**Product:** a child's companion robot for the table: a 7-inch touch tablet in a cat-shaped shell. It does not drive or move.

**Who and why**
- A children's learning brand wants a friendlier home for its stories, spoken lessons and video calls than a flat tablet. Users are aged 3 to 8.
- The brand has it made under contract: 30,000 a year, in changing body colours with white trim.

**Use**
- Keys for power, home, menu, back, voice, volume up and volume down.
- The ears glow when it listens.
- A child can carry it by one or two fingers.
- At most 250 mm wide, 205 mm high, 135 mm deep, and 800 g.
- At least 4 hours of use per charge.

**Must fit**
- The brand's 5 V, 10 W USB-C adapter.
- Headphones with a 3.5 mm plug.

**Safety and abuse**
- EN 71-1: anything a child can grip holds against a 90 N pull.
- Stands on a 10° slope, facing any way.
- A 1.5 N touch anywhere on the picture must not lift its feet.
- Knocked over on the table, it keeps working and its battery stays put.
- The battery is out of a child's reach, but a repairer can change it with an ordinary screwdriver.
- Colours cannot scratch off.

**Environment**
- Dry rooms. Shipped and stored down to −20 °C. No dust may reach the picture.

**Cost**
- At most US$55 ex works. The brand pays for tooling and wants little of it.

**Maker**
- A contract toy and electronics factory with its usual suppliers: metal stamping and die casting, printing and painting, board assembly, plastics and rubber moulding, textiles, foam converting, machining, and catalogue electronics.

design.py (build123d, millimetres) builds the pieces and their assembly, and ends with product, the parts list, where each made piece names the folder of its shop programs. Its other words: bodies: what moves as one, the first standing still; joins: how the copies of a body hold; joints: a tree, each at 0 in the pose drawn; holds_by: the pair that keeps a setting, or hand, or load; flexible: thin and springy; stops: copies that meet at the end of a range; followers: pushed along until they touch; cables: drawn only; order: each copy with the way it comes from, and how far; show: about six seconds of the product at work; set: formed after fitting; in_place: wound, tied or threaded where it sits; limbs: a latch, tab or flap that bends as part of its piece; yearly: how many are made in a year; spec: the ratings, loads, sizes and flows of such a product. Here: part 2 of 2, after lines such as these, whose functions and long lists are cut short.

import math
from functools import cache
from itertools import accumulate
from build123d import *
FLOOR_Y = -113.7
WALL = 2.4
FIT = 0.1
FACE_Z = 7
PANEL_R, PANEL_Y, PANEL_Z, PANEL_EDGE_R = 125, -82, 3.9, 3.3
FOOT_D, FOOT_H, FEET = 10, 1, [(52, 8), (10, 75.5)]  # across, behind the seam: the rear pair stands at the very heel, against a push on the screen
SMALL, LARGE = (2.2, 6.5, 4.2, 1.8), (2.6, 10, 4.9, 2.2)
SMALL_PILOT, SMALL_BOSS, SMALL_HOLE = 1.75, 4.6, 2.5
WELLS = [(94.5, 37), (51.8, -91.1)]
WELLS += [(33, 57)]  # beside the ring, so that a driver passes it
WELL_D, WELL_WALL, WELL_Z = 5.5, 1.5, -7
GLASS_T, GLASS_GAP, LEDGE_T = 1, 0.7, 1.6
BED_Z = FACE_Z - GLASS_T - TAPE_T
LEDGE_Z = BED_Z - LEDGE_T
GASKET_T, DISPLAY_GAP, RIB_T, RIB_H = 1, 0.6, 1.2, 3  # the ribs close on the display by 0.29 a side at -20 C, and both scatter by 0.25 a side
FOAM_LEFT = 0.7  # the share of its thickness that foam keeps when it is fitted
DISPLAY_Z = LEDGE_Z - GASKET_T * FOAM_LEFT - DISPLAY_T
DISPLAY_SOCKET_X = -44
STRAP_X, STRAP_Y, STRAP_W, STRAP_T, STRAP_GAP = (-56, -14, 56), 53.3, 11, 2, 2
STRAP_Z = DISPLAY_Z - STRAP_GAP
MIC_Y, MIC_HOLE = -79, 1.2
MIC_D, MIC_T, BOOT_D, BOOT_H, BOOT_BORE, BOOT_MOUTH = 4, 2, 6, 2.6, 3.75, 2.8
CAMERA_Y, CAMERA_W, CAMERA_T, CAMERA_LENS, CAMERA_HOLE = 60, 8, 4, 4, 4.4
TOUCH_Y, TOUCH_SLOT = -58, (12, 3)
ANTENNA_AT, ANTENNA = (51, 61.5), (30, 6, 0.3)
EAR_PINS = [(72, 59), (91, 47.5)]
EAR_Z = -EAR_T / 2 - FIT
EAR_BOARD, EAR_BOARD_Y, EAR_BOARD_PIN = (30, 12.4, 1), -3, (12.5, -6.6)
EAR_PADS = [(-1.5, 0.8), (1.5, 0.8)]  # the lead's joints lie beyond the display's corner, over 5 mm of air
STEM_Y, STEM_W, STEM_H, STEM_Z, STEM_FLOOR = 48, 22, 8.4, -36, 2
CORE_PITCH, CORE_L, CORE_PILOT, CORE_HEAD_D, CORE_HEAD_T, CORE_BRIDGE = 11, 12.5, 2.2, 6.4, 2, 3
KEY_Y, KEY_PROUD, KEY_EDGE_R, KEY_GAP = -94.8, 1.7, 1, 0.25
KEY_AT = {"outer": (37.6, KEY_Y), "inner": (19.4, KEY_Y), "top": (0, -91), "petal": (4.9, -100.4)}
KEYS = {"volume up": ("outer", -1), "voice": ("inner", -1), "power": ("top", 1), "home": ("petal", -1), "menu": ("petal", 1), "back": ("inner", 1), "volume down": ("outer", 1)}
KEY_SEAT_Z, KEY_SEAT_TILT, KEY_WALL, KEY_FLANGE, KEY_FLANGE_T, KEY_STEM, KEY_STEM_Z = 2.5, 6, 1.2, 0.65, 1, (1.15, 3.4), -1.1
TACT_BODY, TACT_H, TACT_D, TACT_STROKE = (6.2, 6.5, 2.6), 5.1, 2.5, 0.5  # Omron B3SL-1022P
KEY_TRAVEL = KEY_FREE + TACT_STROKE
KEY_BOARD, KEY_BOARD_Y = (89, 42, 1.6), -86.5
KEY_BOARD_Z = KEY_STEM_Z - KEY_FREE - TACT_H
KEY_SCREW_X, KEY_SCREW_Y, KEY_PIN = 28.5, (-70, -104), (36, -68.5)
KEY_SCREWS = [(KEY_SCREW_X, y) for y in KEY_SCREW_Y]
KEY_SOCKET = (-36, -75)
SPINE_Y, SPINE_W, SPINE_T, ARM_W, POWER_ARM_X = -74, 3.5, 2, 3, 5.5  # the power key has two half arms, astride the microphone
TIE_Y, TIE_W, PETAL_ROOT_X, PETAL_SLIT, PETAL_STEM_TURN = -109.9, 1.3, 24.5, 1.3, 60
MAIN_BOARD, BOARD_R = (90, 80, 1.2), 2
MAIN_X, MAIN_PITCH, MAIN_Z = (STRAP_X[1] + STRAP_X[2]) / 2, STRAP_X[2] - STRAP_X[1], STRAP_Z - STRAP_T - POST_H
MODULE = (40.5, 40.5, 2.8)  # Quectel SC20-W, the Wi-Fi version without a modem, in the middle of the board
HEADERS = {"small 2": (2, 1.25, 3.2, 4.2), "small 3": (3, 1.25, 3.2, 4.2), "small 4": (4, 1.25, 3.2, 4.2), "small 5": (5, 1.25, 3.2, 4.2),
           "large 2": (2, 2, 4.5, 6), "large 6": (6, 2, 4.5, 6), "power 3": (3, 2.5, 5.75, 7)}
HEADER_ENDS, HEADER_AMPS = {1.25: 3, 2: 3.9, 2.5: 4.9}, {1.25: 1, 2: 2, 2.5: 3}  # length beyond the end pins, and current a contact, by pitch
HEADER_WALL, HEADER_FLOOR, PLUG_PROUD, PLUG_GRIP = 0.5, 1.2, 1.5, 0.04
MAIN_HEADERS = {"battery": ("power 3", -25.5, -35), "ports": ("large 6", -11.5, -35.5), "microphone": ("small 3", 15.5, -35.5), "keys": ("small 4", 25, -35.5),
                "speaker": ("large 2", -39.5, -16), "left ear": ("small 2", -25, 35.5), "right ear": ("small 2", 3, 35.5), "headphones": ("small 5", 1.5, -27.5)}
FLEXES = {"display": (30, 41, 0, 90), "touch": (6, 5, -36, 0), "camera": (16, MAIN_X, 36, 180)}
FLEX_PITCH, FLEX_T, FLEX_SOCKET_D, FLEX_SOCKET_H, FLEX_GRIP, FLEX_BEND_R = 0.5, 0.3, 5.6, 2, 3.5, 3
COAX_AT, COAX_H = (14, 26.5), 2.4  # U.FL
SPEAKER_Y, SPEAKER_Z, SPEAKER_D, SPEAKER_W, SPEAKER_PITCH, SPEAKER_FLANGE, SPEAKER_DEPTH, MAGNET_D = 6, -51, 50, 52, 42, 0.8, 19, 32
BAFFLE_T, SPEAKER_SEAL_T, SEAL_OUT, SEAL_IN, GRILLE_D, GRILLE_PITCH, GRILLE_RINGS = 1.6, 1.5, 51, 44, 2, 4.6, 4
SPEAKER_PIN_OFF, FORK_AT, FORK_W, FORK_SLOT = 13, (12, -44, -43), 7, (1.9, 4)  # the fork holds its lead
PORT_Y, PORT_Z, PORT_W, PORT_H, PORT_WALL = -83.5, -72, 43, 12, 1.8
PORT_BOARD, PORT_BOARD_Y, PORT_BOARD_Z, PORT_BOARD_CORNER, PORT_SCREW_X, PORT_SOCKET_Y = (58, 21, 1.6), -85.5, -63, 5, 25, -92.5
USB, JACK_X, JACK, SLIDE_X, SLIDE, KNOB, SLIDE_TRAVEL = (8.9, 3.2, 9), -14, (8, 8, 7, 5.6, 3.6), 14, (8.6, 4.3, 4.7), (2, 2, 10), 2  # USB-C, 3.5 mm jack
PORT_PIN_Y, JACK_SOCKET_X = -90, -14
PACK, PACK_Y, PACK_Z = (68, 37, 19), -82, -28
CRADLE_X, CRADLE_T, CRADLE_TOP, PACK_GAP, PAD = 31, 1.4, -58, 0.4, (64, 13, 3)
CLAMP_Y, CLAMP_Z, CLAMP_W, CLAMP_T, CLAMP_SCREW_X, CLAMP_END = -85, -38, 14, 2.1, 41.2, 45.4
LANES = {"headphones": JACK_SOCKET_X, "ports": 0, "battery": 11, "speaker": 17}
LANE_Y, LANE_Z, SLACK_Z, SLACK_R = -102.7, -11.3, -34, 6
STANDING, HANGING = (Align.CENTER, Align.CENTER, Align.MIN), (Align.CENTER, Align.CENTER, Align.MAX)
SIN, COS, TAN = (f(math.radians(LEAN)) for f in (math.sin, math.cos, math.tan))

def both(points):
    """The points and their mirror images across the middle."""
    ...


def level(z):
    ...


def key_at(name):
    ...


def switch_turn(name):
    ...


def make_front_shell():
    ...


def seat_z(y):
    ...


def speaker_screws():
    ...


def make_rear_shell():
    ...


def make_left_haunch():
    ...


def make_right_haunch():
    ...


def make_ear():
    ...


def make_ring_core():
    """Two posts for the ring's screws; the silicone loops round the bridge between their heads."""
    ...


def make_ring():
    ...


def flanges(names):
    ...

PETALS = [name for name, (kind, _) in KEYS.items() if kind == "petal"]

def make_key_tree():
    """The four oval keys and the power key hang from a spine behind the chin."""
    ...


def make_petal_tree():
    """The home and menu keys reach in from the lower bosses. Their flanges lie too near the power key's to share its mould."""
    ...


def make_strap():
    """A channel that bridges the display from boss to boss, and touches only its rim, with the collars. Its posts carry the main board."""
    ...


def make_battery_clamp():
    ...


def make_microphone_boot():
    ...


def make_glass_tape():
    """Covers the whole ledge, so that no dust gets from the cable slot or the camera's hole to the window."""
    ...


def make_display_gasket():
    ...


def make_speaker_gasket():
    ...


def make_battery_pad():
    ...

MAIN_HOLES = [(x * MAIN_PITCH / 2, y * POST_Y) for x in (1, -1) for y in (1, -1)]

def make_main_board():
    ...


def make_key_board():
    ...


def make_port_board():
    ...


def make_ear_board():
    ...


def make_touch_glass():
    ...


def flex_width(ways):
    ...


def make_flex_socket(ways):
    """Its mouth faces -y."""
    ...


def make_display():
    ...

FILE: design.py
def make_flex(name):
    """A flat cable in its socket's frame, from the socket's floor out to its other end."""
    ways, x, y, _ = FLEXES[name]
    mid, seat, rise = FLEX_SOCKET_H / 2, FLEX_GRIP - FLEX_SOCKET_D / 2, MAIN_Z - MAIN_BOARD[2]
    if name == "display":
        far, low = DISPLAY_SOCKET_X - MAIN_X + x, rise - DISPLAY_Z + mid
        path = [(seat, mid), (far / 2 + 2, mid), (far / 2 - 2, low), (far - seat, low)]
    else:
        far, end = (TOUCH_Y - y, FACE_Z - GLASS_T) if name == "touch" else (y - CAMERA_Y, LEDGE_Z - CAMERA_T)
        path = [(seat, mid), (far, mid), (far, rise - end)]
    with BuildPart() as flex:
        with BuildLine(Plane.YZ) as line:
            FilletPolyline(*path, radius=FLEX_BEND_R)
        with BuildSketch(Plane((0, seat, mid), x_dir=(1, 0, 0), z_dir=(0, -1, 0))):
            Rectangle(flex_width(ways), FLEX_T)
        sweep(path=line.wire())
    return flex.part


def header_length(kind):
    ways, pitch, _, _ = HEADERS[kind]
    return (ways - 1) * pitch + HEADER_ENDS[pitch]


def make_header(kind):
    _, _, width, height = HEADERS[kind]
    with BuildPart() as header:
        Box(header_length(kind), width, height, align=STANDING)
        with Locations((0, 0, HEADER_FLOOR)):
            add(make_plug(kind, -PLUG_GRIP), mode=Mode.SUBTRACT)
    return header.part


def make_plug(kind, grow=0):
    _, pitch, width, height = HEADERS[kind]
    with BuildPart() as plug:
        with BuildSketch():
            Rectangle(header_length(kind) - 2 * HEADER_WALL + grow, width - 2 * HEADER_WALL + grow)
            with Locations((0, HEADER_WALL - width / 2)):
                Rectangle(pitch, 2 * HEADER_WALL)  # polarising key
        extrude(amount=height - HEADER_FLOOR + PLUG_PROUD)
    return plug.part


def make_module():
    with BuildPart() as module:
        Box(*MODULE, align=STANDING)
    return module.part


def make_coax_socket():
    with BuildPart() as socket:
        Box(2.6, 2.6, 0.4, align=STANDING)
        Cylinder(1, COAX_H / 2, align=STANDING)
    return socket.part


def make_coax_plug():
    with BuildPart() as plug:
        Cylinder(1.5, COAX_H - 0.4, align=STANDING)
        with Locations((-2, 0, COAX_H - 1.1)):
            Box(3, 1.6, 1.4)
        Cylinder(1, COAX_H / 2 - 0.4, align=STANDING, mode=Mode.SUBTRACT)
    return plug.part


def make_antenna():
    with BuildPart() as antenna:
        with BuildSketch():
            RectangleRounded(*ANTENNA[:2], 1)
        extrude(amount=-ANTENNA[2])
    return antenna.part


def make_camera():
    with BuildPart() as camera:
        Box(CAMERA_W, CAMERA_W, CAMERA_T, align=HANGING)
        Cylinder(CAMERA_LENS / 2, LEDGE_T - 0.3, align=STANDING)
    return camera.part


def make_microphone():
    with BuildPart() as capsule:
        Cylinder(MIC_D / 2, MIC_T, align=STANDING)
    return capsule.part


def make_speaker():
    edge, magnet_z = SPEAKER_D / 2 - 1, SPEAKER_DEPTH - 8
    with BuildPart() as speaker:
        with BuildSketch():
            RectangleRounded(SPEAKER_W, SPEAKER_W, 5)
            with GridLocations(SPEAKER_PITCH, SPEAKER_PITCH, 2, 2):
                Circle(SMALL_HOLE / 2, mode=Mode.SUBTRACT)
        extrude(amount=SPEAKER_FLANGE)
        with BuildSketch(Plane.XZ):  # basket and magnet
            Polygon((0, 0), (edge, 0), (edge, 3), (MAGNET_D / 2 - 2, magnet_z), (MAGNET_D / 2, magnet_z), (MAGNET_D / 2, SPEAKER_DEPTH - 2),
                    (MAGNET_D / 2 - 2, SPEAKER_DEPTH - 2), (MAGNET_D / 2 - 2, SPEAKER_DEPTH), (0, SPEAKER_DEPTH), align=None)
        revolve(axis=Axis.Z)
        Cone(edge - 2, 7, 7, align=STANDING, mode=Mode.SUBTRACT)
        with Locations((0, 2 - edge, 6)):  # solder tags
            Box(12, 7, 1)
    return speaker.part


def make_battery():
    with BuildPart() as pack:
        with BuildSketch(Plane.YZ):
            SlotOverall(*PACK[1:])
        extrude(amount=PACK[0] / 2, both=True)
        fillet(pack.edges().filter_by(Axis.X, reverse=True), 1)
    return pack.part


def make_tact_switch():
    with BuildPart() as body:
        Box(*TACT_BODY, align=STANDING)
        with Locations((0, 0, TACT_BODY[2])):
            Hole(TACT_D / 2 + FIT / 2, TACT_BODY[2] / 2 + TACT_STROKE)
    return body.part


def make_tact_plunger():
    with BuildPart() as plunger:
        with Locations((0, 0, TACT_BODY[2] / 2)):
            Cylinder(TACT_D / 2, TACT_H - TACT_BODY[2] / 2, align=STANDING)
    return plunger.part


def make_usb_socket():
    with BuildPart() as socket:
        with BuildSketch():
            SlotOverall(*USB[:2])
        extrude(amount=USB[2])
        with BuildSketch(level(USB[2])):
            SlotOverall(8.34, 2.56)  # USB Type-C receptacle
            Rectangle(6.7, 0.7, mode=Mode.SUBTRACT)
        extrude(amount=-6.2, mode=Mode.SUBTRACT)
    return socket.part


def make_jack():
    with BuildPart() as jack:
        Box(*JACK[:3], align=STANDING)
        Cylinder(JACK[3] / 2, PORT_BOARD_Z - PORT_Z + 4, align=STANDING)
        Hole(JACK[4] / 2)
    return jack.part


def make_slide_switch():
    with BuildPart() as body:
        Box(*SLIDE, align=STANDING)
        with Locations((0, 0, SLIDE[2])):
            Box(KNOB[0] + SLIDE_TRAVEL, KNOB[1] + FIT, 2, align=HANGING, mode=Mode.SUBTRACT)
    return body.part


def make_slide_knob():
    with BuildPart() as knob:
        with Locations((0, 0, SLIDE[2] - 2)):
            Box(KNOB[0], KNOB[1], KNOB[2] + 2, align=STANDING)
    return knob.part


def make_screw(size):
    d, length, head_d, head_h = size
    with BuildPart() as screw:
        with BuildSketch(Plane.XZ):
            Polygon((0, -length), (0.1 * d, -length), (d / 2, 0.8 * d - length), (d / 2, 0), (head_d / 2, 0), (head_d / 2, 0.58 * head_h), (head_d / 3, head_h), (0, head_h), align=None)
        revolve(axis=Axis.Z)
        with BuildSketch(level(head_h)):
            Rectangle(d, d / 4)
            Rectangle(d / 4, d)
        extrude(amount=-head_h / 2, mode=Mode.SUBTRACT)
    return screw.part


def make_foot():
    with BuildPart() as foot:
        Cone(FOOT_D / 2 - 0.4 * FOOT_H, FOOT_D / 2, FOOT_H, align=HANGING)
    return foot.part


# ---------------------------------------------------------------- places

ROBOT = Plane((FLOOR_Y * SIN, 0, FOOT_H - FLOOR_Y * COS), x_dir=(0, 1, 0), z_dir=(COS, 0, SIN)).location
TURNED = Rot(0, 180, 0)


def forward(x, y, z):
    return ROBOT * Pos(x, y, z)


def backward(x, y, z):
    return ROBOT * Pos(x, y, z) * TURNED


def ear_board_place(side):
    (x0, y0), (x1, y1) = EAR_PINS
    angle = math.degrees(math.atan2(y1 - y0, x1 - x0))
    return Pos(side * (x0 + x1) / 2, (y0 + y1) / 2, EAR_Z - EAR_BOARD[2]) * Rot(0, 0, side * angle) * Pos(0, EAR_BOARD_Y, 0)


MAIN_TOP = MAIN_Z - MAIN_BOARD[2]
PORT_FRONT = PORT_BOARD_Z + PORT_BOARD[2]
KEY_BACK = KEY_BOARD_Z - KEY_BOARD[2]
# kind, middle of its foot, and the way that it opens along Z
HEADER_AT = {name: (kind, (MAIN_X - x, y, MAIN_TOP), -1) for name, (kind, x, y) in MAIN_HEADERS.items()}
HEADER_AT["key board"] = ("small 4", (*KEY_SOCKET, KEY_BACK), -1)
HEADER_AT["port board"] = ("large 6", (0, PORT_SOCKET_Y, PORT_FRONT), 1)
HEADER_AT["jack"] = ("small 5", (JACK_SOCKET_X, PORT_SOCKET_Y, PORT_FRONT), 1)


def headers(kind, lift=0):
    return [(forward if way > 0 else backward)(*at) * Pos(0, 0, lift) for k, at, way in HEADER_AT.values() if k == kind]


def flex_place(name):
    _, x, y, angle = FLEXES[name]
    return backward(MAIN_X - x, y, MAIN_TOP) * Rot(0, 0, angle)


# each group of screws: where their heads bear, facing forward or backward
SMALL_SCREWS = {
    "straps": [backward(x, side * STRAP_Y, STRAP_Z - STRAP_T) for x in STRAP_X for side in (1, -1)],
    "main board": [backward(MAIN_X + x, y, MAIN_TOP) for x, y in MAIN_HOLES],
    "key board": [backward(x, y, KEY_BACK) for x, y in both(KEY_SCREWS)],
    "ear boards": [backward(x, y, EAR_Z - EAR_BOARD[2]) for x, y in both(EAR_PINS)],
    "speaker": [forward(x, y, SPEAKER_Z + SPEAKER_FLANGE) for x, y in speaker_screws()],
    "port board": [forward(x, y, PORT_FRONT) for x, y in both([(PORT_SCREW_X, PORT_Y)])],
    "clamp": [forward(x, y, CLAMP_Z + CLAMP_T) for x, y in both([(CLAMP_SCREW_X, CLAMP_Y)])]}
LARGE_SCREWS = {
    "shells": [backward(x, y, WELL_Z - WALL) for x, y in both(WELLS)],
    "ring": [forward(x, y, STEM_Z + STEM_FLOOR) for x, y in both([(CORE_PITCH / 2, STEM_Y)])]}

if __name__ == "__main__":
    ear, strap, ear_board, foot = make_ear(), make_strap(), make_ear_board(), make_foot()
    tact_switch, tact_plunger = make_tact_switch(), make_tact_plunger()
    small_screw, large_screw = make_screw(SMALL), make_screw(LARGE)
    header, plug = {kind: make_header(kind) for kind in HEADERS}, {kind: make_plug(kind) for kind in HEADERS}
    assembly = Compound(children=[
        ROBOT * make_front_shell(),  # Front shell-1
        ROBOT * make_rear_shell(),  # Rear shell-1
        ROBOT * make_left_haunch(),  # Left haunch-1
        ROBOT * make_right_haunch(),  # Right haunch-1
        *[place * ear for place in (ROBOT, ROBOT * TURNED)],  # Ear
        forward(0, STEM_Y, STEM_Z) * make_ring(),  # Ring-1
        forward(0, STEM_Y, STEM_Z) * make_ring_core(),  # Ring core-1
        ROBOT * make_key_tree(),  # Key tree-1
        ROBOT * make_petal_tree(),  # Petal tree-1
        forward(0, 0, FACE_Z - GLASS_T) * make_touch_glass(),  # Touch glass-1
        forward(0, 0, BED_Z) * make_glass_tape(),  # Glass tape-1
        forward(0, 0, LEDGE_Z - GASKET_T) * make_display_gasket(),  # Display gasket-1
        forward(0, 0, DISPLAY_Z) * make_display(),  # Display-1
        *[forward(x, 0, STRAP_Z) * strap for x in STRAP_X],  # Display strap
        backward(MAIN_X, 0, MAIN_Z) * make_main_board(),  # Main board-1
        backward(MAIN_X, 0, MAIN_TOP) * make_module(),  # Processor module-1
        forward(0, KEY_BOARD_Y, KEY_BACK) * make_key_board(),  # Key board-1
        backward(0, PORT_BOARD_Y, PORT_FRONT) * make_port_board(),  # Port board-1
        *[ROBOT * ear_board_place(side) * ear_board for side in (1, -1)],  # Ear board
        *[forward(*key_at(name), KEY_BOARD_Z) * Rot(0, 0, switch_turn(name)) * tact_switch for name in KEYS],  # Key switch
        *[forward(*key_at(name), KEY_BOARD_Z) * tact_plunger for name in KEYS],  # Key switch plunger
        backward(0, PORT_Y, PORT_BOARD_Z) * make_usb_socket(),  # USB socket-1
        backward(JACK_X, PORT_Y, PORT_BOARD_Z) * make_jack(),  # Headphone jack-1
        backward(SLIDE_X, PORT_Y, PORT_BOARD_Z) * make_slide_switch(),  # Power switch-1
        backward(SLIDE_X + SLIDE_TRAVEL / 2, PORT_Y, PORT_BOARD_Z) * make_slide_knob(),  # Power switch slider-1
        forward(0, MIC_Y, LEDGE_Z - BOOT_H) * make_microphone_boot(),  # Microphone boot-1
        forward(0, MIC_Y, LEDGE_Z - BOOT_H) * make_microphone(),  # Microphone-1
        forward(0, CAMERA_Y, LEDGE_Z) * make_camera(),  # Camera-1
        forward(*ANTENNA_AT, LEDGE_Z) * make_antenna(),  # Antenna-1
        forward(0, SPEAKER_Y, SPEAKER_Z - SPEAKER_SEAL_T) * make_speaker_gasket(),  # Speaker gasket-1
        forward(0, SPEAKER_Y, SPEAKER_Z) * make_speaker(),  # Speaker-1
        forward(0, PACK_Y, PACK_Z) * make_battery(),  # Battery-1
        forward(0, CLAMP_Y, PACK_Z + PACK[2] / 2 - PAD[2] * (1 - FOAM_LEFT)) * make_battery_pad(),  # Battery pad-1
        forward(0, CLAMP_Y, CLAMP_Z) * make_battery_clamp(),  # Battery clamp-1
        flex_place("display") * make_flex_socket(FLEXES["display"][0]),  # Wide flex socket-1
        flex_place("touch") * make_flex_socket(FLEXES["touch"][0]),  # Narrow flex socket-1
        flex_place("camera") * make_flex_socket(FLEXES["camera"][0]),  # Middle flex socket-1
        flex_place("display") * make_flex("display"),  # Display cable-1
        flex_place("touch") * make_flex("touch"),  # Touch cable-1
        flex_place("camera") * make_flex("camera"),  # Camera cable-1
        *[place * header["small 2"] for place in headers("small 2")],  # Two-way socket
        *[place * header["large 2"] for place in headers("large 2")],  # Large two-way socket
        *[place * header["small 3"] for place in headers("small 3")],  # Small three-way socket
        *[place * header["power 3"] for place in headers("power 3")],  # Three-way socket
        *[place * header["small 4"] for place in headers("small 4")],  # Four-way socket
        *[place * header["small 5"] for place in headers("small 5")],  # Five-way socket
        *[place * header["large 6"] for place in headers("large 6")],  # Six-way socket
        *[place * plug["small 2"] for place in headers("small 2", HEADER_FLOOR)],  # Two-way plug
        *[place * plug["large 2"] for place in headers("large 2", HEADER_FLOOR)],  # Large two-way plug
        *[place * plug["small 3"] for place in headers("small 3", HEADER_FLOOR)],  # Small three-way plug
        *[place * plug["power 3"] for place in headers("power 3", HEADER_FLOOR)],  # Three-way plug
        *[place * plug["small 4"] for place in headers("small 4", HEADER_FLOOR)],  # Four-way plug
        *[place * plug["small 5"] for place in headers("small 5", HEADER_FLOOR)],  # Five-way plug
        *[place * plug["large 6"] for place in headers("large 6", HEADER_FLOOR)],  # Six-way plug
        backward(MAIN_X - COAX_AT[0], COAX_AT[1], MAIN_TOP) * make_coax_socket(),  # Coax socket-1
        backward(MAIN_X - COAX_AT[0], COAX_AT[1], MAIN_TOP - 0.4) * make_coax_plug(),  # Coax plug-1
        *[place * small_screw for places in SMALL_SCREWS.values() for place in places],  # Small screw
        *[place * large_screw for places in LARGE_SCREWS.values() for place in places],  # Large screw
        *[Location((-behind, across, FOOT_H)) * foot for across, behind in both(FEET)],  # Foot
    ])


# ---------------------------------------------------------------- the product

def spot(x, y, z):
    return [round(v, 3) for v in forward(x, y, z).position]


def way(x, y, z):
    return [round(v, 5) for v in (forward(x, y, z).position - ROBOT.position).normalized()]


OUT, BACK = way(0, 0, 1), way(0, 0, -1)


def copies(name, count, first=1):
    return [f"{name}-{n}" for n in range(first, first + count)]


def screws(name, groups):
    starts = accumulate((len(places) for places in groups.values()), initial=1)
    return {group: copies(name, len(places), first) for (group, places), first in zip(groups.items(), starts)}


def put(what, side, travel=40):
    return {"put": what, "from": side, "travel": travel}


SCREWS = screws("Small screw", SMALL_SCREWS) | screws("Large screw", LARGE_SCREWS)
TREES = {name: "Petal tree-1" if name in PETALS else "Key tree-1" for name in KEYS}
SWITCHES = dict(zip(KEYS, copies("Key switch", len(KEYS))))
PLUNGERS = dict(zip(KEYS, copies("Key switch plunger", len(KEYS))))
WAYS = {"small 2": "Two-way", "large 2": "Large two-way", "small 3": "Small three-way", "power 3": "Three-way", "small 4": "Four-way", "small 5": "Five-way", "large 6": "Six-way"}
NUMBER = {name: [n for n in HEADER_AT if HEADER_AT[n][0] == kind].index(name) + 1 for name, (kind, _, _) in HEADER_AT.items()}
SOCKETS = {name: f"{WAYS[kind]} socket-{NUMBER[name]}" for name, (kind, _, _) in HEADER_AT.items()}
PLUGS = {name: f"{WAYS[kind]} plug-{NUMBER[name]}" for name, (kind, _, _) in HEADER_AT.items()}
FLEX_SOCKETS = ["Wide flex socket-1", "Narrow flex socket-1", "Middle flex socket-1"]
FLEX_CABLES = ["Display cable-1", "Touch cable-1", "Camera cable-1"]
MAIN_PARTS = [SOCKETS[name] for name in MAIN_HEADERS] + FLEX_SOCKETS + ["Coax socket-1", "Processor module-1"]
PORTS = ["USB socket-1", "Headphone jack-1", "Power switch-1"]


def lead(name):
    """Where the wires leave a plug, and their heading."""
    kind, (x, y, z), out = HEADER_AT[name]
    top = z + out * (HEADERS[kind][3] + PLUG_PROUD)
    return [(x, y, top, (0, 0, out))]


def arriving(name):
    (x, y, z, (_, _, out)), = lead(name)
    return [(x, y, z, (0, 0, -out))]


def wires(d, colours, pitches, path):
    """Wires side by side along a path of (x, y, z, heading); pitches: at its start, on the way, and at its end."""
    cables = []
    for i, colour in enumerate(colours):
        place, through = i - (len(colours) - 1) / 2, []
        for k, (x, y, z, heading) in enumerate(path):
            ahead = Vector(heading).normalized()
            across = Vector(1, 0, 0) - ahead * ahead.X
            aside = across.normalized() * place * pitches[(k > 0) + (k == len(path) - 1)] if place else Vector()
            through.append(["frame", spot(*(Vector(x, y, z) + aside)), way(*heading)])
        cables.append({"d": d, "finish": f"{colour} plastic", "through": through})
    return cables


def under_pack(name):
    """From a lead's channel under the pack, forward along the sole."""
    return [(LANES[name], LANE_Y + TAN * 10, PACK_Z - 10, (0, -TAN, 1)), (LANES[name], LANE_Y, PACK_Z, (0, -TAN, 1)), (LANES[name], LANE_Y - TAN * 10, PACK_Z + 10, (0, -TAN, 1))]


def to_main_board(name, spare):
    """Up behind the key board, and through a hairpin of that length in the dome to the lead's plug."""
    lane, (x, y, _, _) = LANES[name], lead(name)[0]
    near, far, turn = SLACK_Z + SLACK_R, SLACK_Z - SLACK_R, y + spare
    return [(lane, LANE_Y + 4, LANE_Z, (0, 1, 0)), (lane, CLAMP_Y + CLAMP_W / 2, LANE_Z, (0, 1, 0)), ((2 * lane + x) / 3, CRADLE_TOP, (LANE_Z + far) / 2, ((x - lane) / 50, 1, -1)),
            (x, y + SLACK_R, far, (0, 1, 0)), (x, turn - SLACK_R, far, (0, 1, 0)), (x, turn, SLACK_Z, (0, 0, 1)), (x, turn - SLACK_R, near, (0, -1, 0)), (x, y + SLACK_R, near, (0, -1, 0)), *arriving(name)]


def key_limb(name):
    """A cap with its spring arm, which bends at the tree's bar."""
    (kind, side), (x, y) = KEYS[name], key_at(name)
    box = flanges([name])[0].bounding_box()
    if kind == "petal":
        (low, high), root, axis, reach = sorted((0, side * PETAL_ROOT_X)), (side * PETAL_ROOT_X, KEY_SCREW_Y[1]), (0, -side, 0), PETAL_ROOT_X - abs(x)
        corners = [[low, TIE_Y + TIE_W, -FACE_Z], [high, KEY_AT["top"][1], 2 * FACE_Z]]
    else:
        root, axis, reach = (x, SPINE_Y), (1, 0, 0), SPINE_Y - y
        corners = [[box.min.X - 0.5, box.min.Y - 0.5, -FACE_Z], [box.max.X + 0.5, SPINE_Y - FIT, 2 * FACE_Z]]
    return {"name": f"{name} key", "of": TREES[name], "box": corners, "at": spot(*root, seat_z(root[1]) - KEY_FLANGE_T / 2), "axis": way(*axis),
            "range": [0, round(math.degrees(KEY_TRAVEL / reach), 1)]}


def ear_wires(name, side):
    x, y, z = (ear_board_place(side) * Pos(0, EAR_PADS[0][1] - EAR_BOARD_Y, 0)).position
    end = lead(name)[0]
    return wires(0.7, ("red", "black"), (2.6, 1.25, 1.25), [(x, y, z, (0, 0, -1)), (x - side * 9, y - 4, -16, (-side, -0.2, -0.6)),
                                                     (end[0] + side * 8, end[1] + 7, -25, (-side, -1, 0)), *arriving(name)])


LIMBS = {name: key_limb(name) for name in KEYS}
PRESSED = {name: limb["range"][1] for name, limb in LIMBS.items()}
PINK, WHITE = "#f77f9c plastic", "#e9e7e6 plastic"
TACT = "tactile switch B3SL-1022P 6.2 x 6.5 x 5.1, middle stroke 0.5 mm, 12 V 50 mA, 2 N, with return dome"
SLIDER = "slide switch SPDT 8.6 x 4.3, 12 V 0.1 A, with detent"
TOUCH = "capacitive touch panel on toughened cover glass, with flex tail"
CAMERA = "camera module 2 MP 8 x 8, with flex tail"

product = {
    "name": "Kids companion robot tablet",
    "yearly": 30000,
    "pieces": {
        "Front shell": {"folder": "front_shell", "material": "ABS", "finish": PINK},
        "Rear shell": {"folder": "rear_shell", "material": "ABS", "finish": PINK},
        "Left haunch": {"folder": "left_haunch", "material": "ABS", "finish": WHITE, "set": True},
        "Right haunch": {"folder": "right_haunch", "material": "ABS", "finish": WHITE, "set": True},
        "Ear": {"folder": "ear", "material": "PC", "finish": "clear"},
        "Ring": {"folder": "ring", "material": "silicone", "finish": WHITE},
        "Ring core": {"folder": "ring_core", "material": "PA6-GF30", "finish": WHITE},
        "Key tree": {"folder": "key_tree", "material": "ABS", "finish": WHITE},
        "Petal tree": {"folder": "petal_tree", "material": "ABS", "finish": WHITE},
        "Display strap": {"folder": "display_strap", "material": "ABS", "finish": "black plastic"},
        "Battery clamp": {"folder": "battery_clamp", "material": "ABS", "finish": "black plastic"},
        "Microphone boot": {"folder": "microphone_boot", "material": "silicone", "finish": "black rubber"},
        "Glass tape": {"folder": "glass_tape", "material": "foam", "finish": "black foam"},
        "Display gasket": {"folder": "display_gasket", "material": "foam", "finish": "black foam"},
        "Speaker gasket": {"folder": "speaker_gasket", "material": "foam", "finish": "black foam"},
        "Battery pad": {"folder": "battery_pad", "material": "foam", "finish": "black foam"},
        "Main board": {"folder": "main_board", "material": "FR4", "finish": "#143c78 plastic"},
        "Key board": {"folder": "key_board", "material": "FR4", "finish": "#143c78 plastic"},
        "Port board": {"folder": "port_board", "material": "FR4", "finish": "#143c78 plastic"},
        "Ear board": {"folder": "ear_board", "material": "FR4", "finish": "white plastic"},
        "Touch glass": {"bought": TOUCH, "material": "glass", "finish": "#050505 plastic", "grams": 65},  # printed black behind, but clear before display and camera
        "Touch cable": {"bought": TOUCH, "finish": "#c8861e plastic", "grams": 0.3, "flexible": True},
        "Display": {"bought": "LCD module 7 inch 1024 x 600 MIPI, 165 x 100 x 3.5, backlight 1.3 W", "finish": "zinc steel", "grams": 115},
        "Display cable": {"bought": "flat flex cable 30-way 0.5 mm", "finish": "white plastic", "grams": 0.6, "flexible": True},
        "Processor module": {"bought": "Android module SC20-W, Wi-Fi and Bluetooth only, 3.7 V, with audio codec and Li-ion charger 1.44 A", "finish": "nickel", "grams": 10},
        "Camera": {"bought": CAMERA, "finish": "black plastic", "grams": 0.6},
        "Camera cable": {"bought": CAMERA, "finish": "#c8861e plastic", "grams": 0.3, "flexible": True},
        "Microphone": {"bought": "electret microphone 4 x 2, 2 V, with leads", "finish": "aluminium", "grams": 0.2},
        "Antenna": {"bought": "flexible Wi-Fi antenna 2.4 GHz 30 x 6, self-adhesive, with coax lead", "finish": "#c8861e plastic", "grams": 0.5},
        "Speaker": {"bought": "loudspeaker 50 mm 4 ohm 3 W", "finish": "zinc steel", "grams": 55},
        "Battery": {"bought": "lithium-ion battery pack 3.7 V 5000 mAh (1S2P 18650) with protection board and 47k thermistor", "finish": "#2a6fd0 plastic", "grams": 96},
        "Key switch": {"bought": TACT, "finish": "black plastic", "grams": 0.25},
        "Key switch plunger": {"bought": TACT, "finish": "black plastic", "grams": 0.04},
        "Power switch": {"bought": SLIDER, "finish": "zinc steel", "grams": 0.5},
        "Power switch slider": {"bought": SLIDER, "finish": "black plastic", "grams": 0.05},
        "USB socket": {"bought": "USB-C socket, upright, 16 pins, USB 2.0, 5 V 3 A", "finish": "stainless steel", "grams": 0.8},
        "Headphone jack": {"bought": "stereo jack socket 3.5 mm, upright", "finish": "black plastic", "grams": 1},
        "Wide flex socket": {"bought": "flat cable socket 30-way 0.5 mm with latch", "finish": "#e8dfc8 plastic", "grams": 0.4},
        "Middle flex socket": {"bought": "flat cable socket 16-way 0.5 mm with latch", "finish": "#e8dfc8 plastic", "grams": 0.3},
        "Narrow flex socket": {"bought": "flat cable socket 6-way 0.5 mm with latch", "finish": "#e8dfc8 plastic", "grams": 0.15},
        **{f"{WAYS[kind]} {half}": {"bought": f"wire-to-board {half} {ways}-way {pitch} mm, keyed, {HEADER_AMPS[pitch]} A", "finish": "#e8dfc8 plastic", "grams": round(ways * pitch / 30, 2)}
           for kind, (ways, pitch, _, _) in HEADERS.items() for half in ("socket", "plug")},
        "Coax socket": {"bought": "U.FL coax socket", "finish": "brass", "grams": 0.02},
        "Coax plug": {"bought": "U.FL coax plug", "finish": "brass", "grams": 0.06},
        "Small screw": {"bought": f"TAPPING {SMALL[0]}x{SMALL[1]}"},
        "Large screw": {"bought": f"TAPPING {LARGE[0]}x{LARGE[1]}"},

        "Foot": {"bought": f"FOOT {FOOT_D}x{FOOT_H}", "finish": WHITE},
    },
    "bodies": {"frame": [], **{f"{name} plunger": [PLUNGERS[name]] for name in KEYS}, "slider": ["Power switch slider-1"]},
    "joins": [
        # "glue" is the self-adhesive back of a foam, a module or a foot
        ["Glass tape-1", "Front shell-1", "glue"], ["Touch glass-1", "Glass tape-1", "glue"],
        ["Display gasket-1", "Front shell-1", "glue"], ["Camera-1", "Front shell-1", "glue"], ["Antenna-1", "Front shell-1", "glue"],
        ["Microphone boot-1", "Front shell-1", "press"], ["Microphone-1", "Microphone boot-1", "press"],
        # each haunch's front edge is also solvent-welded to the rear shell, in a band of 3 x 40
        ["Left haunch-1", "Rear shell-1", "stake"], ["Right haunch-1", "Rear shell-1", "stake"], ["Ring-1", "Ring core-1", "overmould"],
        ["Speaker gasket-1", "Speaker-1", "glue"], ["Battery pad-1", "Battery clamp-1", "glue"],
        *[[foot, "Rear shell-1", "glue"] for foot in copies("Foot", 4)],
        *[[part, "Main board-1", "solder"] for part in MAIN_PARTS],
        *[[part, "Key board-1", "solder"] for part in [*SWITCHES.values(), SOCKETS["key board"]]],
        *[[part, "Port board-1", "solder"] for part in [*PORTS, SOCKETS["port board"], SOCKETS["jack"]]],
        # plugs hold by their contacts and friction locks, flat cables by their sockets' latches, and all come out by hand
        *[[PLUGS[name], SOCKETS[name], "press"] for name in HEADER_AT], ["Coax plug-1", "Coax socket-1", "press"],
        *[[cable, socket, "press"] for cable, socket in zip(FLEX_CABLES, FLEX_SOCKETS)], ["Display cable-1", "Display-1", "press"],
    ],
    "joints": [
        *[{"name": name, "type": "slide", "on": "frame", "moves": f"{name} plunger", "at": spot(*key_at(name), 0), "axis": BACK, "range": [0, TACT_STROKE],
           "holds_by": [SWITCHES[name], PLUNGERS[name]]} for name in KEYS],
        {"name": "switch off", "type": "slide", "on": "frame", "moves": "slider", "at": spot(SLIDE_X, PORT_Y, PORT_Z), "axis": way(-1, 0, 0), "range": [0, SLIDE_TRAVEL],
         "holds_by": ["Power switch-1", "Power switch slider-1"]},
    ],
    "limbs": list(LIMBS.values()),
    "followers": [{"joint": name, "between": [PLUNGERS[name], f"{name} key"], "toward": -1} for name in KEYS],
    "stops": [
        *[{"joint": f"{name} key", "at": 0, "between": [f"{name} key", "Front shell-1"]} for name in KEYS],
        *[{"joint": name, "at": TACT_STROKE, "between": [PLUNGERS[name], SWITCHES[name]]} for name in KEYS],
        *[{"joint": "switch off", "at": end, "between": ["Power switch slider-1", "Power switch-1"]} for end in (0, SLIDE_TRAVEL)],
    ],
    # Rails: VBUS 5 V from the USB-C socket and its 3 A fuse, on two contacts each way of the six-way lead (with the USB data pair), to the module's charger, the only one.
    #   It takes 1.44 A at most, 0.5 A from a computer's port, and nothing for a pack whose thermistor says that it is too cold or too hot.
    # VBAT 3.7 V, 1.1 A and 2 A at its peak, from the pack by the three-way lead (plus, minus, thermistor; 3 A a contact) and a 2 A resettable fuse, to the module.
    # VSYS 3.7 V, 1 A, behind the transistor that the power switch turns on: regulator, backlight, amplifier, ear lights. Off, it is dead on the charger too, and the module shuts down.
    # 3.3 V 0.3 A from the regulator, 2.85 V 0.3 A and 1.8 V 0.1 A from the module, and 9.6 V 140 mA for the backlight: display, touch panel and camera, by their flat cables.
    # A second 1.8 V of the module, 20 mA, feeds only the keys' ladder and the touch panel's pull-ups.
    # Speaker: class-D amplifier, 1.4 W, large two-way lead. Headphones, with a return of their own, and power switch: five-way lead. Microphone: biased from 2.85 V through a filter, small three-way plug.
    # Ear lights: a 0.2 A resettable fuse and one transistor, 25 mA (36 on a full pack) and a two-way lead each. Keys: a resistor ladder and the power key's own line, four-way lead. Antenna: coax.
    # No motors, and so no stop button; a long press on the power key shuts it down.
    "cables": [
        *wires(1.3, ("yellow", "black", "red"), (1.4, 1.4, 2.5), [(LANES["battery"], PACK_Y - 15.7, PACK_Z + 6.7, (0, -1, 1)), (LANES["battery"], LANE_Y - 0.5, LANE_Z - 4.5, (0, 0, 1)), *to_main_board("battery", 24)]),
        *wires(1.2, ("black", "green", "white", "black", "red", "red"), (2, 1.3, 2), [*lead("port board"), *under_pack("ports"), *to_main_board("ports", 24)]),
        *wires(0.8, ("blue", "yellow", "white", "black", "red"), (1.25, 0.9, 1.25), [*lead("jack"), *under_pack("headphones"), *to_main_board("headphones", 24)]),
        *wires(0.9, ("black", "red"), (7, 0.95, 2), [(0, SPEAKER_Y - SPEAKER_D / 2 - 0.5, SPEAKER_Z + 6, (0, -1, 0)), (*FORK_AT[:2], FORK_AT[2] - 2.5, (0, -1, 0)),
                                                    (LANES["speaker"], -62, -42, (0, -1, 0)), (LANES["speaker"], -93, -44, (0, -1, 0)), *under_pack("speaker"), *to_main_board("speaker", 24)]),
        *wires(0.8, ("black", "yellow", "white", "red"), (1.25, 1.25, 1.25), [*lead("key board"), (-36, -71, -16.8, (0, 1, 0)), (-26, -56, -20, (1, 1, -0.3)), (-8, -42, -25, (0.6, 1, 0)), *arriving("keys")]),
        *wires(0.7, ("black", "red"), (1.25, 1.25, 2.5), [(0, MIC_Y, LEDGE_Z - BOOT_H, (0, 0, -1)), (0, -74, -4.3, (0, 1, 0)), (0, -62, -4.6, (0, 1, -0.2)), (1, -52, -13, (0.1, 1, -1.2)),
                                                        (4, -42, -24, (0.1, 1, -0.1)), *arriving("microphone")]),
        *ear_wires("left ear", 1), *ear_wires("right ear", -1),
        *wires(1.1, ("black",), (0, 0, 0), [(ANTENNA_AT[0] - 7, ANTENNA_AT[1], LEDGE_Z - ANTENNA[2], (0, 0, -1)), (42, 50, -15, (-0.3, -1, -0.4)), (25, 30, -19.5, (-1, -0.7, 0.2)),
                                            (MAIN_X - COAX_AT[0] + 3.5, COAX_AT[1], MAIN_TOP - COAX_H + 0.7, (-1, 0, 0))]),
    ],
    "order": [
        {"group": "main board", "steps": [{"put": ["Main board-1"]}, put(MAIN_PARTS, BACK)]},
        {"group": "key board", "steps": [{"put": ["Key board-1"]}, *[put([SWITCHES[name], PLUNGERS[name]], OUT) for name in KEYS], put([SOCKETS["key board"]], BACK)]},
        {"group": "port board", "steps": [{"put": ["Port board-1"]}, put(PORTS[:2], BACK), put(["Power switch-1", "Power switch slider-1"], BACK), put([SOCKETS["port board"], SOCKETS["jack"]], OUT)]},
        {"group": "microphone", "steps": [{"put": ["Microphone boot-1"]}, put(["Microphone-1"], BACK)]},
        {"group": "ring", "steps": [{"put": ["Ring core-1"]}, {"put": ["Ring-1"], "in_place": "poured"}]},  # pressed and cured round the core in its mould
        {"group": "speaker", "steps": [{"put": ["Speaker-1"]}, put(["Speaker gasket-1"], BACK)]},
        {"group": "clamp", "steps": [{"put": ["Battery clamp-1"]}, put(["Battery pad-1"], BACK)]},
        {"group": "back", "steps": [
            {"put": ["Rear shell-1"]}, put(["Left haunch-1", "Right haunch-1"], BACK, 90), put(["@ring"], BACK), put(SCREWS["ring"], OUT, 60),
            put(["@speaker"], OUT, 70), put(SCREWS["speaker"], OUT, 70), put(["@port board"], OUT, 90), put(SCREWS["port board"], OUT, 80), put([PLUGS["port board"], PLUGS["jack"]], OUT, 70),
            put(["Battery-1"], OUT, 60), put(["@clamp"], OUT, 50), put(SCREWS["clamp"], OUT, 50)]},
        {"put": ["Front shell-1"]}, put(["Glass tape-1"], OUT), put(["Touch glass-1"], OUT), put(["Display gasket-1"], BACK), put(["Camera-1", "Antenna-1"], BACK),
        put(["Display-1"], BACK), put(copies("Display strap", len(STRAP_X)), BACK), put(SCREWS["straps"], BACK), put(["@microphone"], BACK),
        put(copies("Ear", 2), BACK), put(copies("Ear board", 2), BACK), put(SCREWS["ear boards"], BACK),
        put(["Petal tree-1", "Key tree-1"], BACK), put(["@key board"], BACK), put(SCREWS["key board"], BACK), put(["@main board"], BACK), put(SCREWS["main board"], BACK),
        # the touch and camera tails come with their units, and are only bent over and latched here
        {"put": FLEX_CABLES, "in_place": "threaded"},
        # the back's four leads are plugged in with the shells lying open sole to sole, the battery last
        put([PLUGS[name] for name in (*MAIN_HEADERS, "key board")] + ["Coax plug-1"], BACK),
        put(["@back"], BACK, 60), put(SCREWS["shells"], BACK, 90), put(copies("Foot", 4), [0, 0, -1], 10),
    ],
    "show": [
        {"move": {"power key": PRESSED["power"]}, "seconds": 0.6}, {"move": {"power key": 0}, "light": True, "seconds": 0.6},
        *[{"move": {f"{name} key": end}, "seconds": 0.35} for name in KEYS if name != "power" for end in (PRESSED[name], 0)],
        {"move": {"switch off": SLIDE_TRAVEL}, "light": False, "seconds": 0.5}, {"move": {"switch off": 0}, "seconds": 0.5},
    ],
    "spec": {
        "grams": 700,
        "volts": 5, "watts": 10,  # its adapter's rating; it runs on about 4 W, for four and a half hours
        "loads": [{"on": "Ring-1", "newtons": 90, "way": way(0, 1, -0.7)}, {"on": "Ear-1", "newtons": 90, "way": way(1, 1, 0)},
                  {"on": "Ear-2", "newtons": 90, "way": BACK}, {"on": "Key tree-1", "newtons": 90, "way": OUT, "at": spot(*key_at("volume up"), PANEL_Z + KEY_PROUD)}],
    },
}
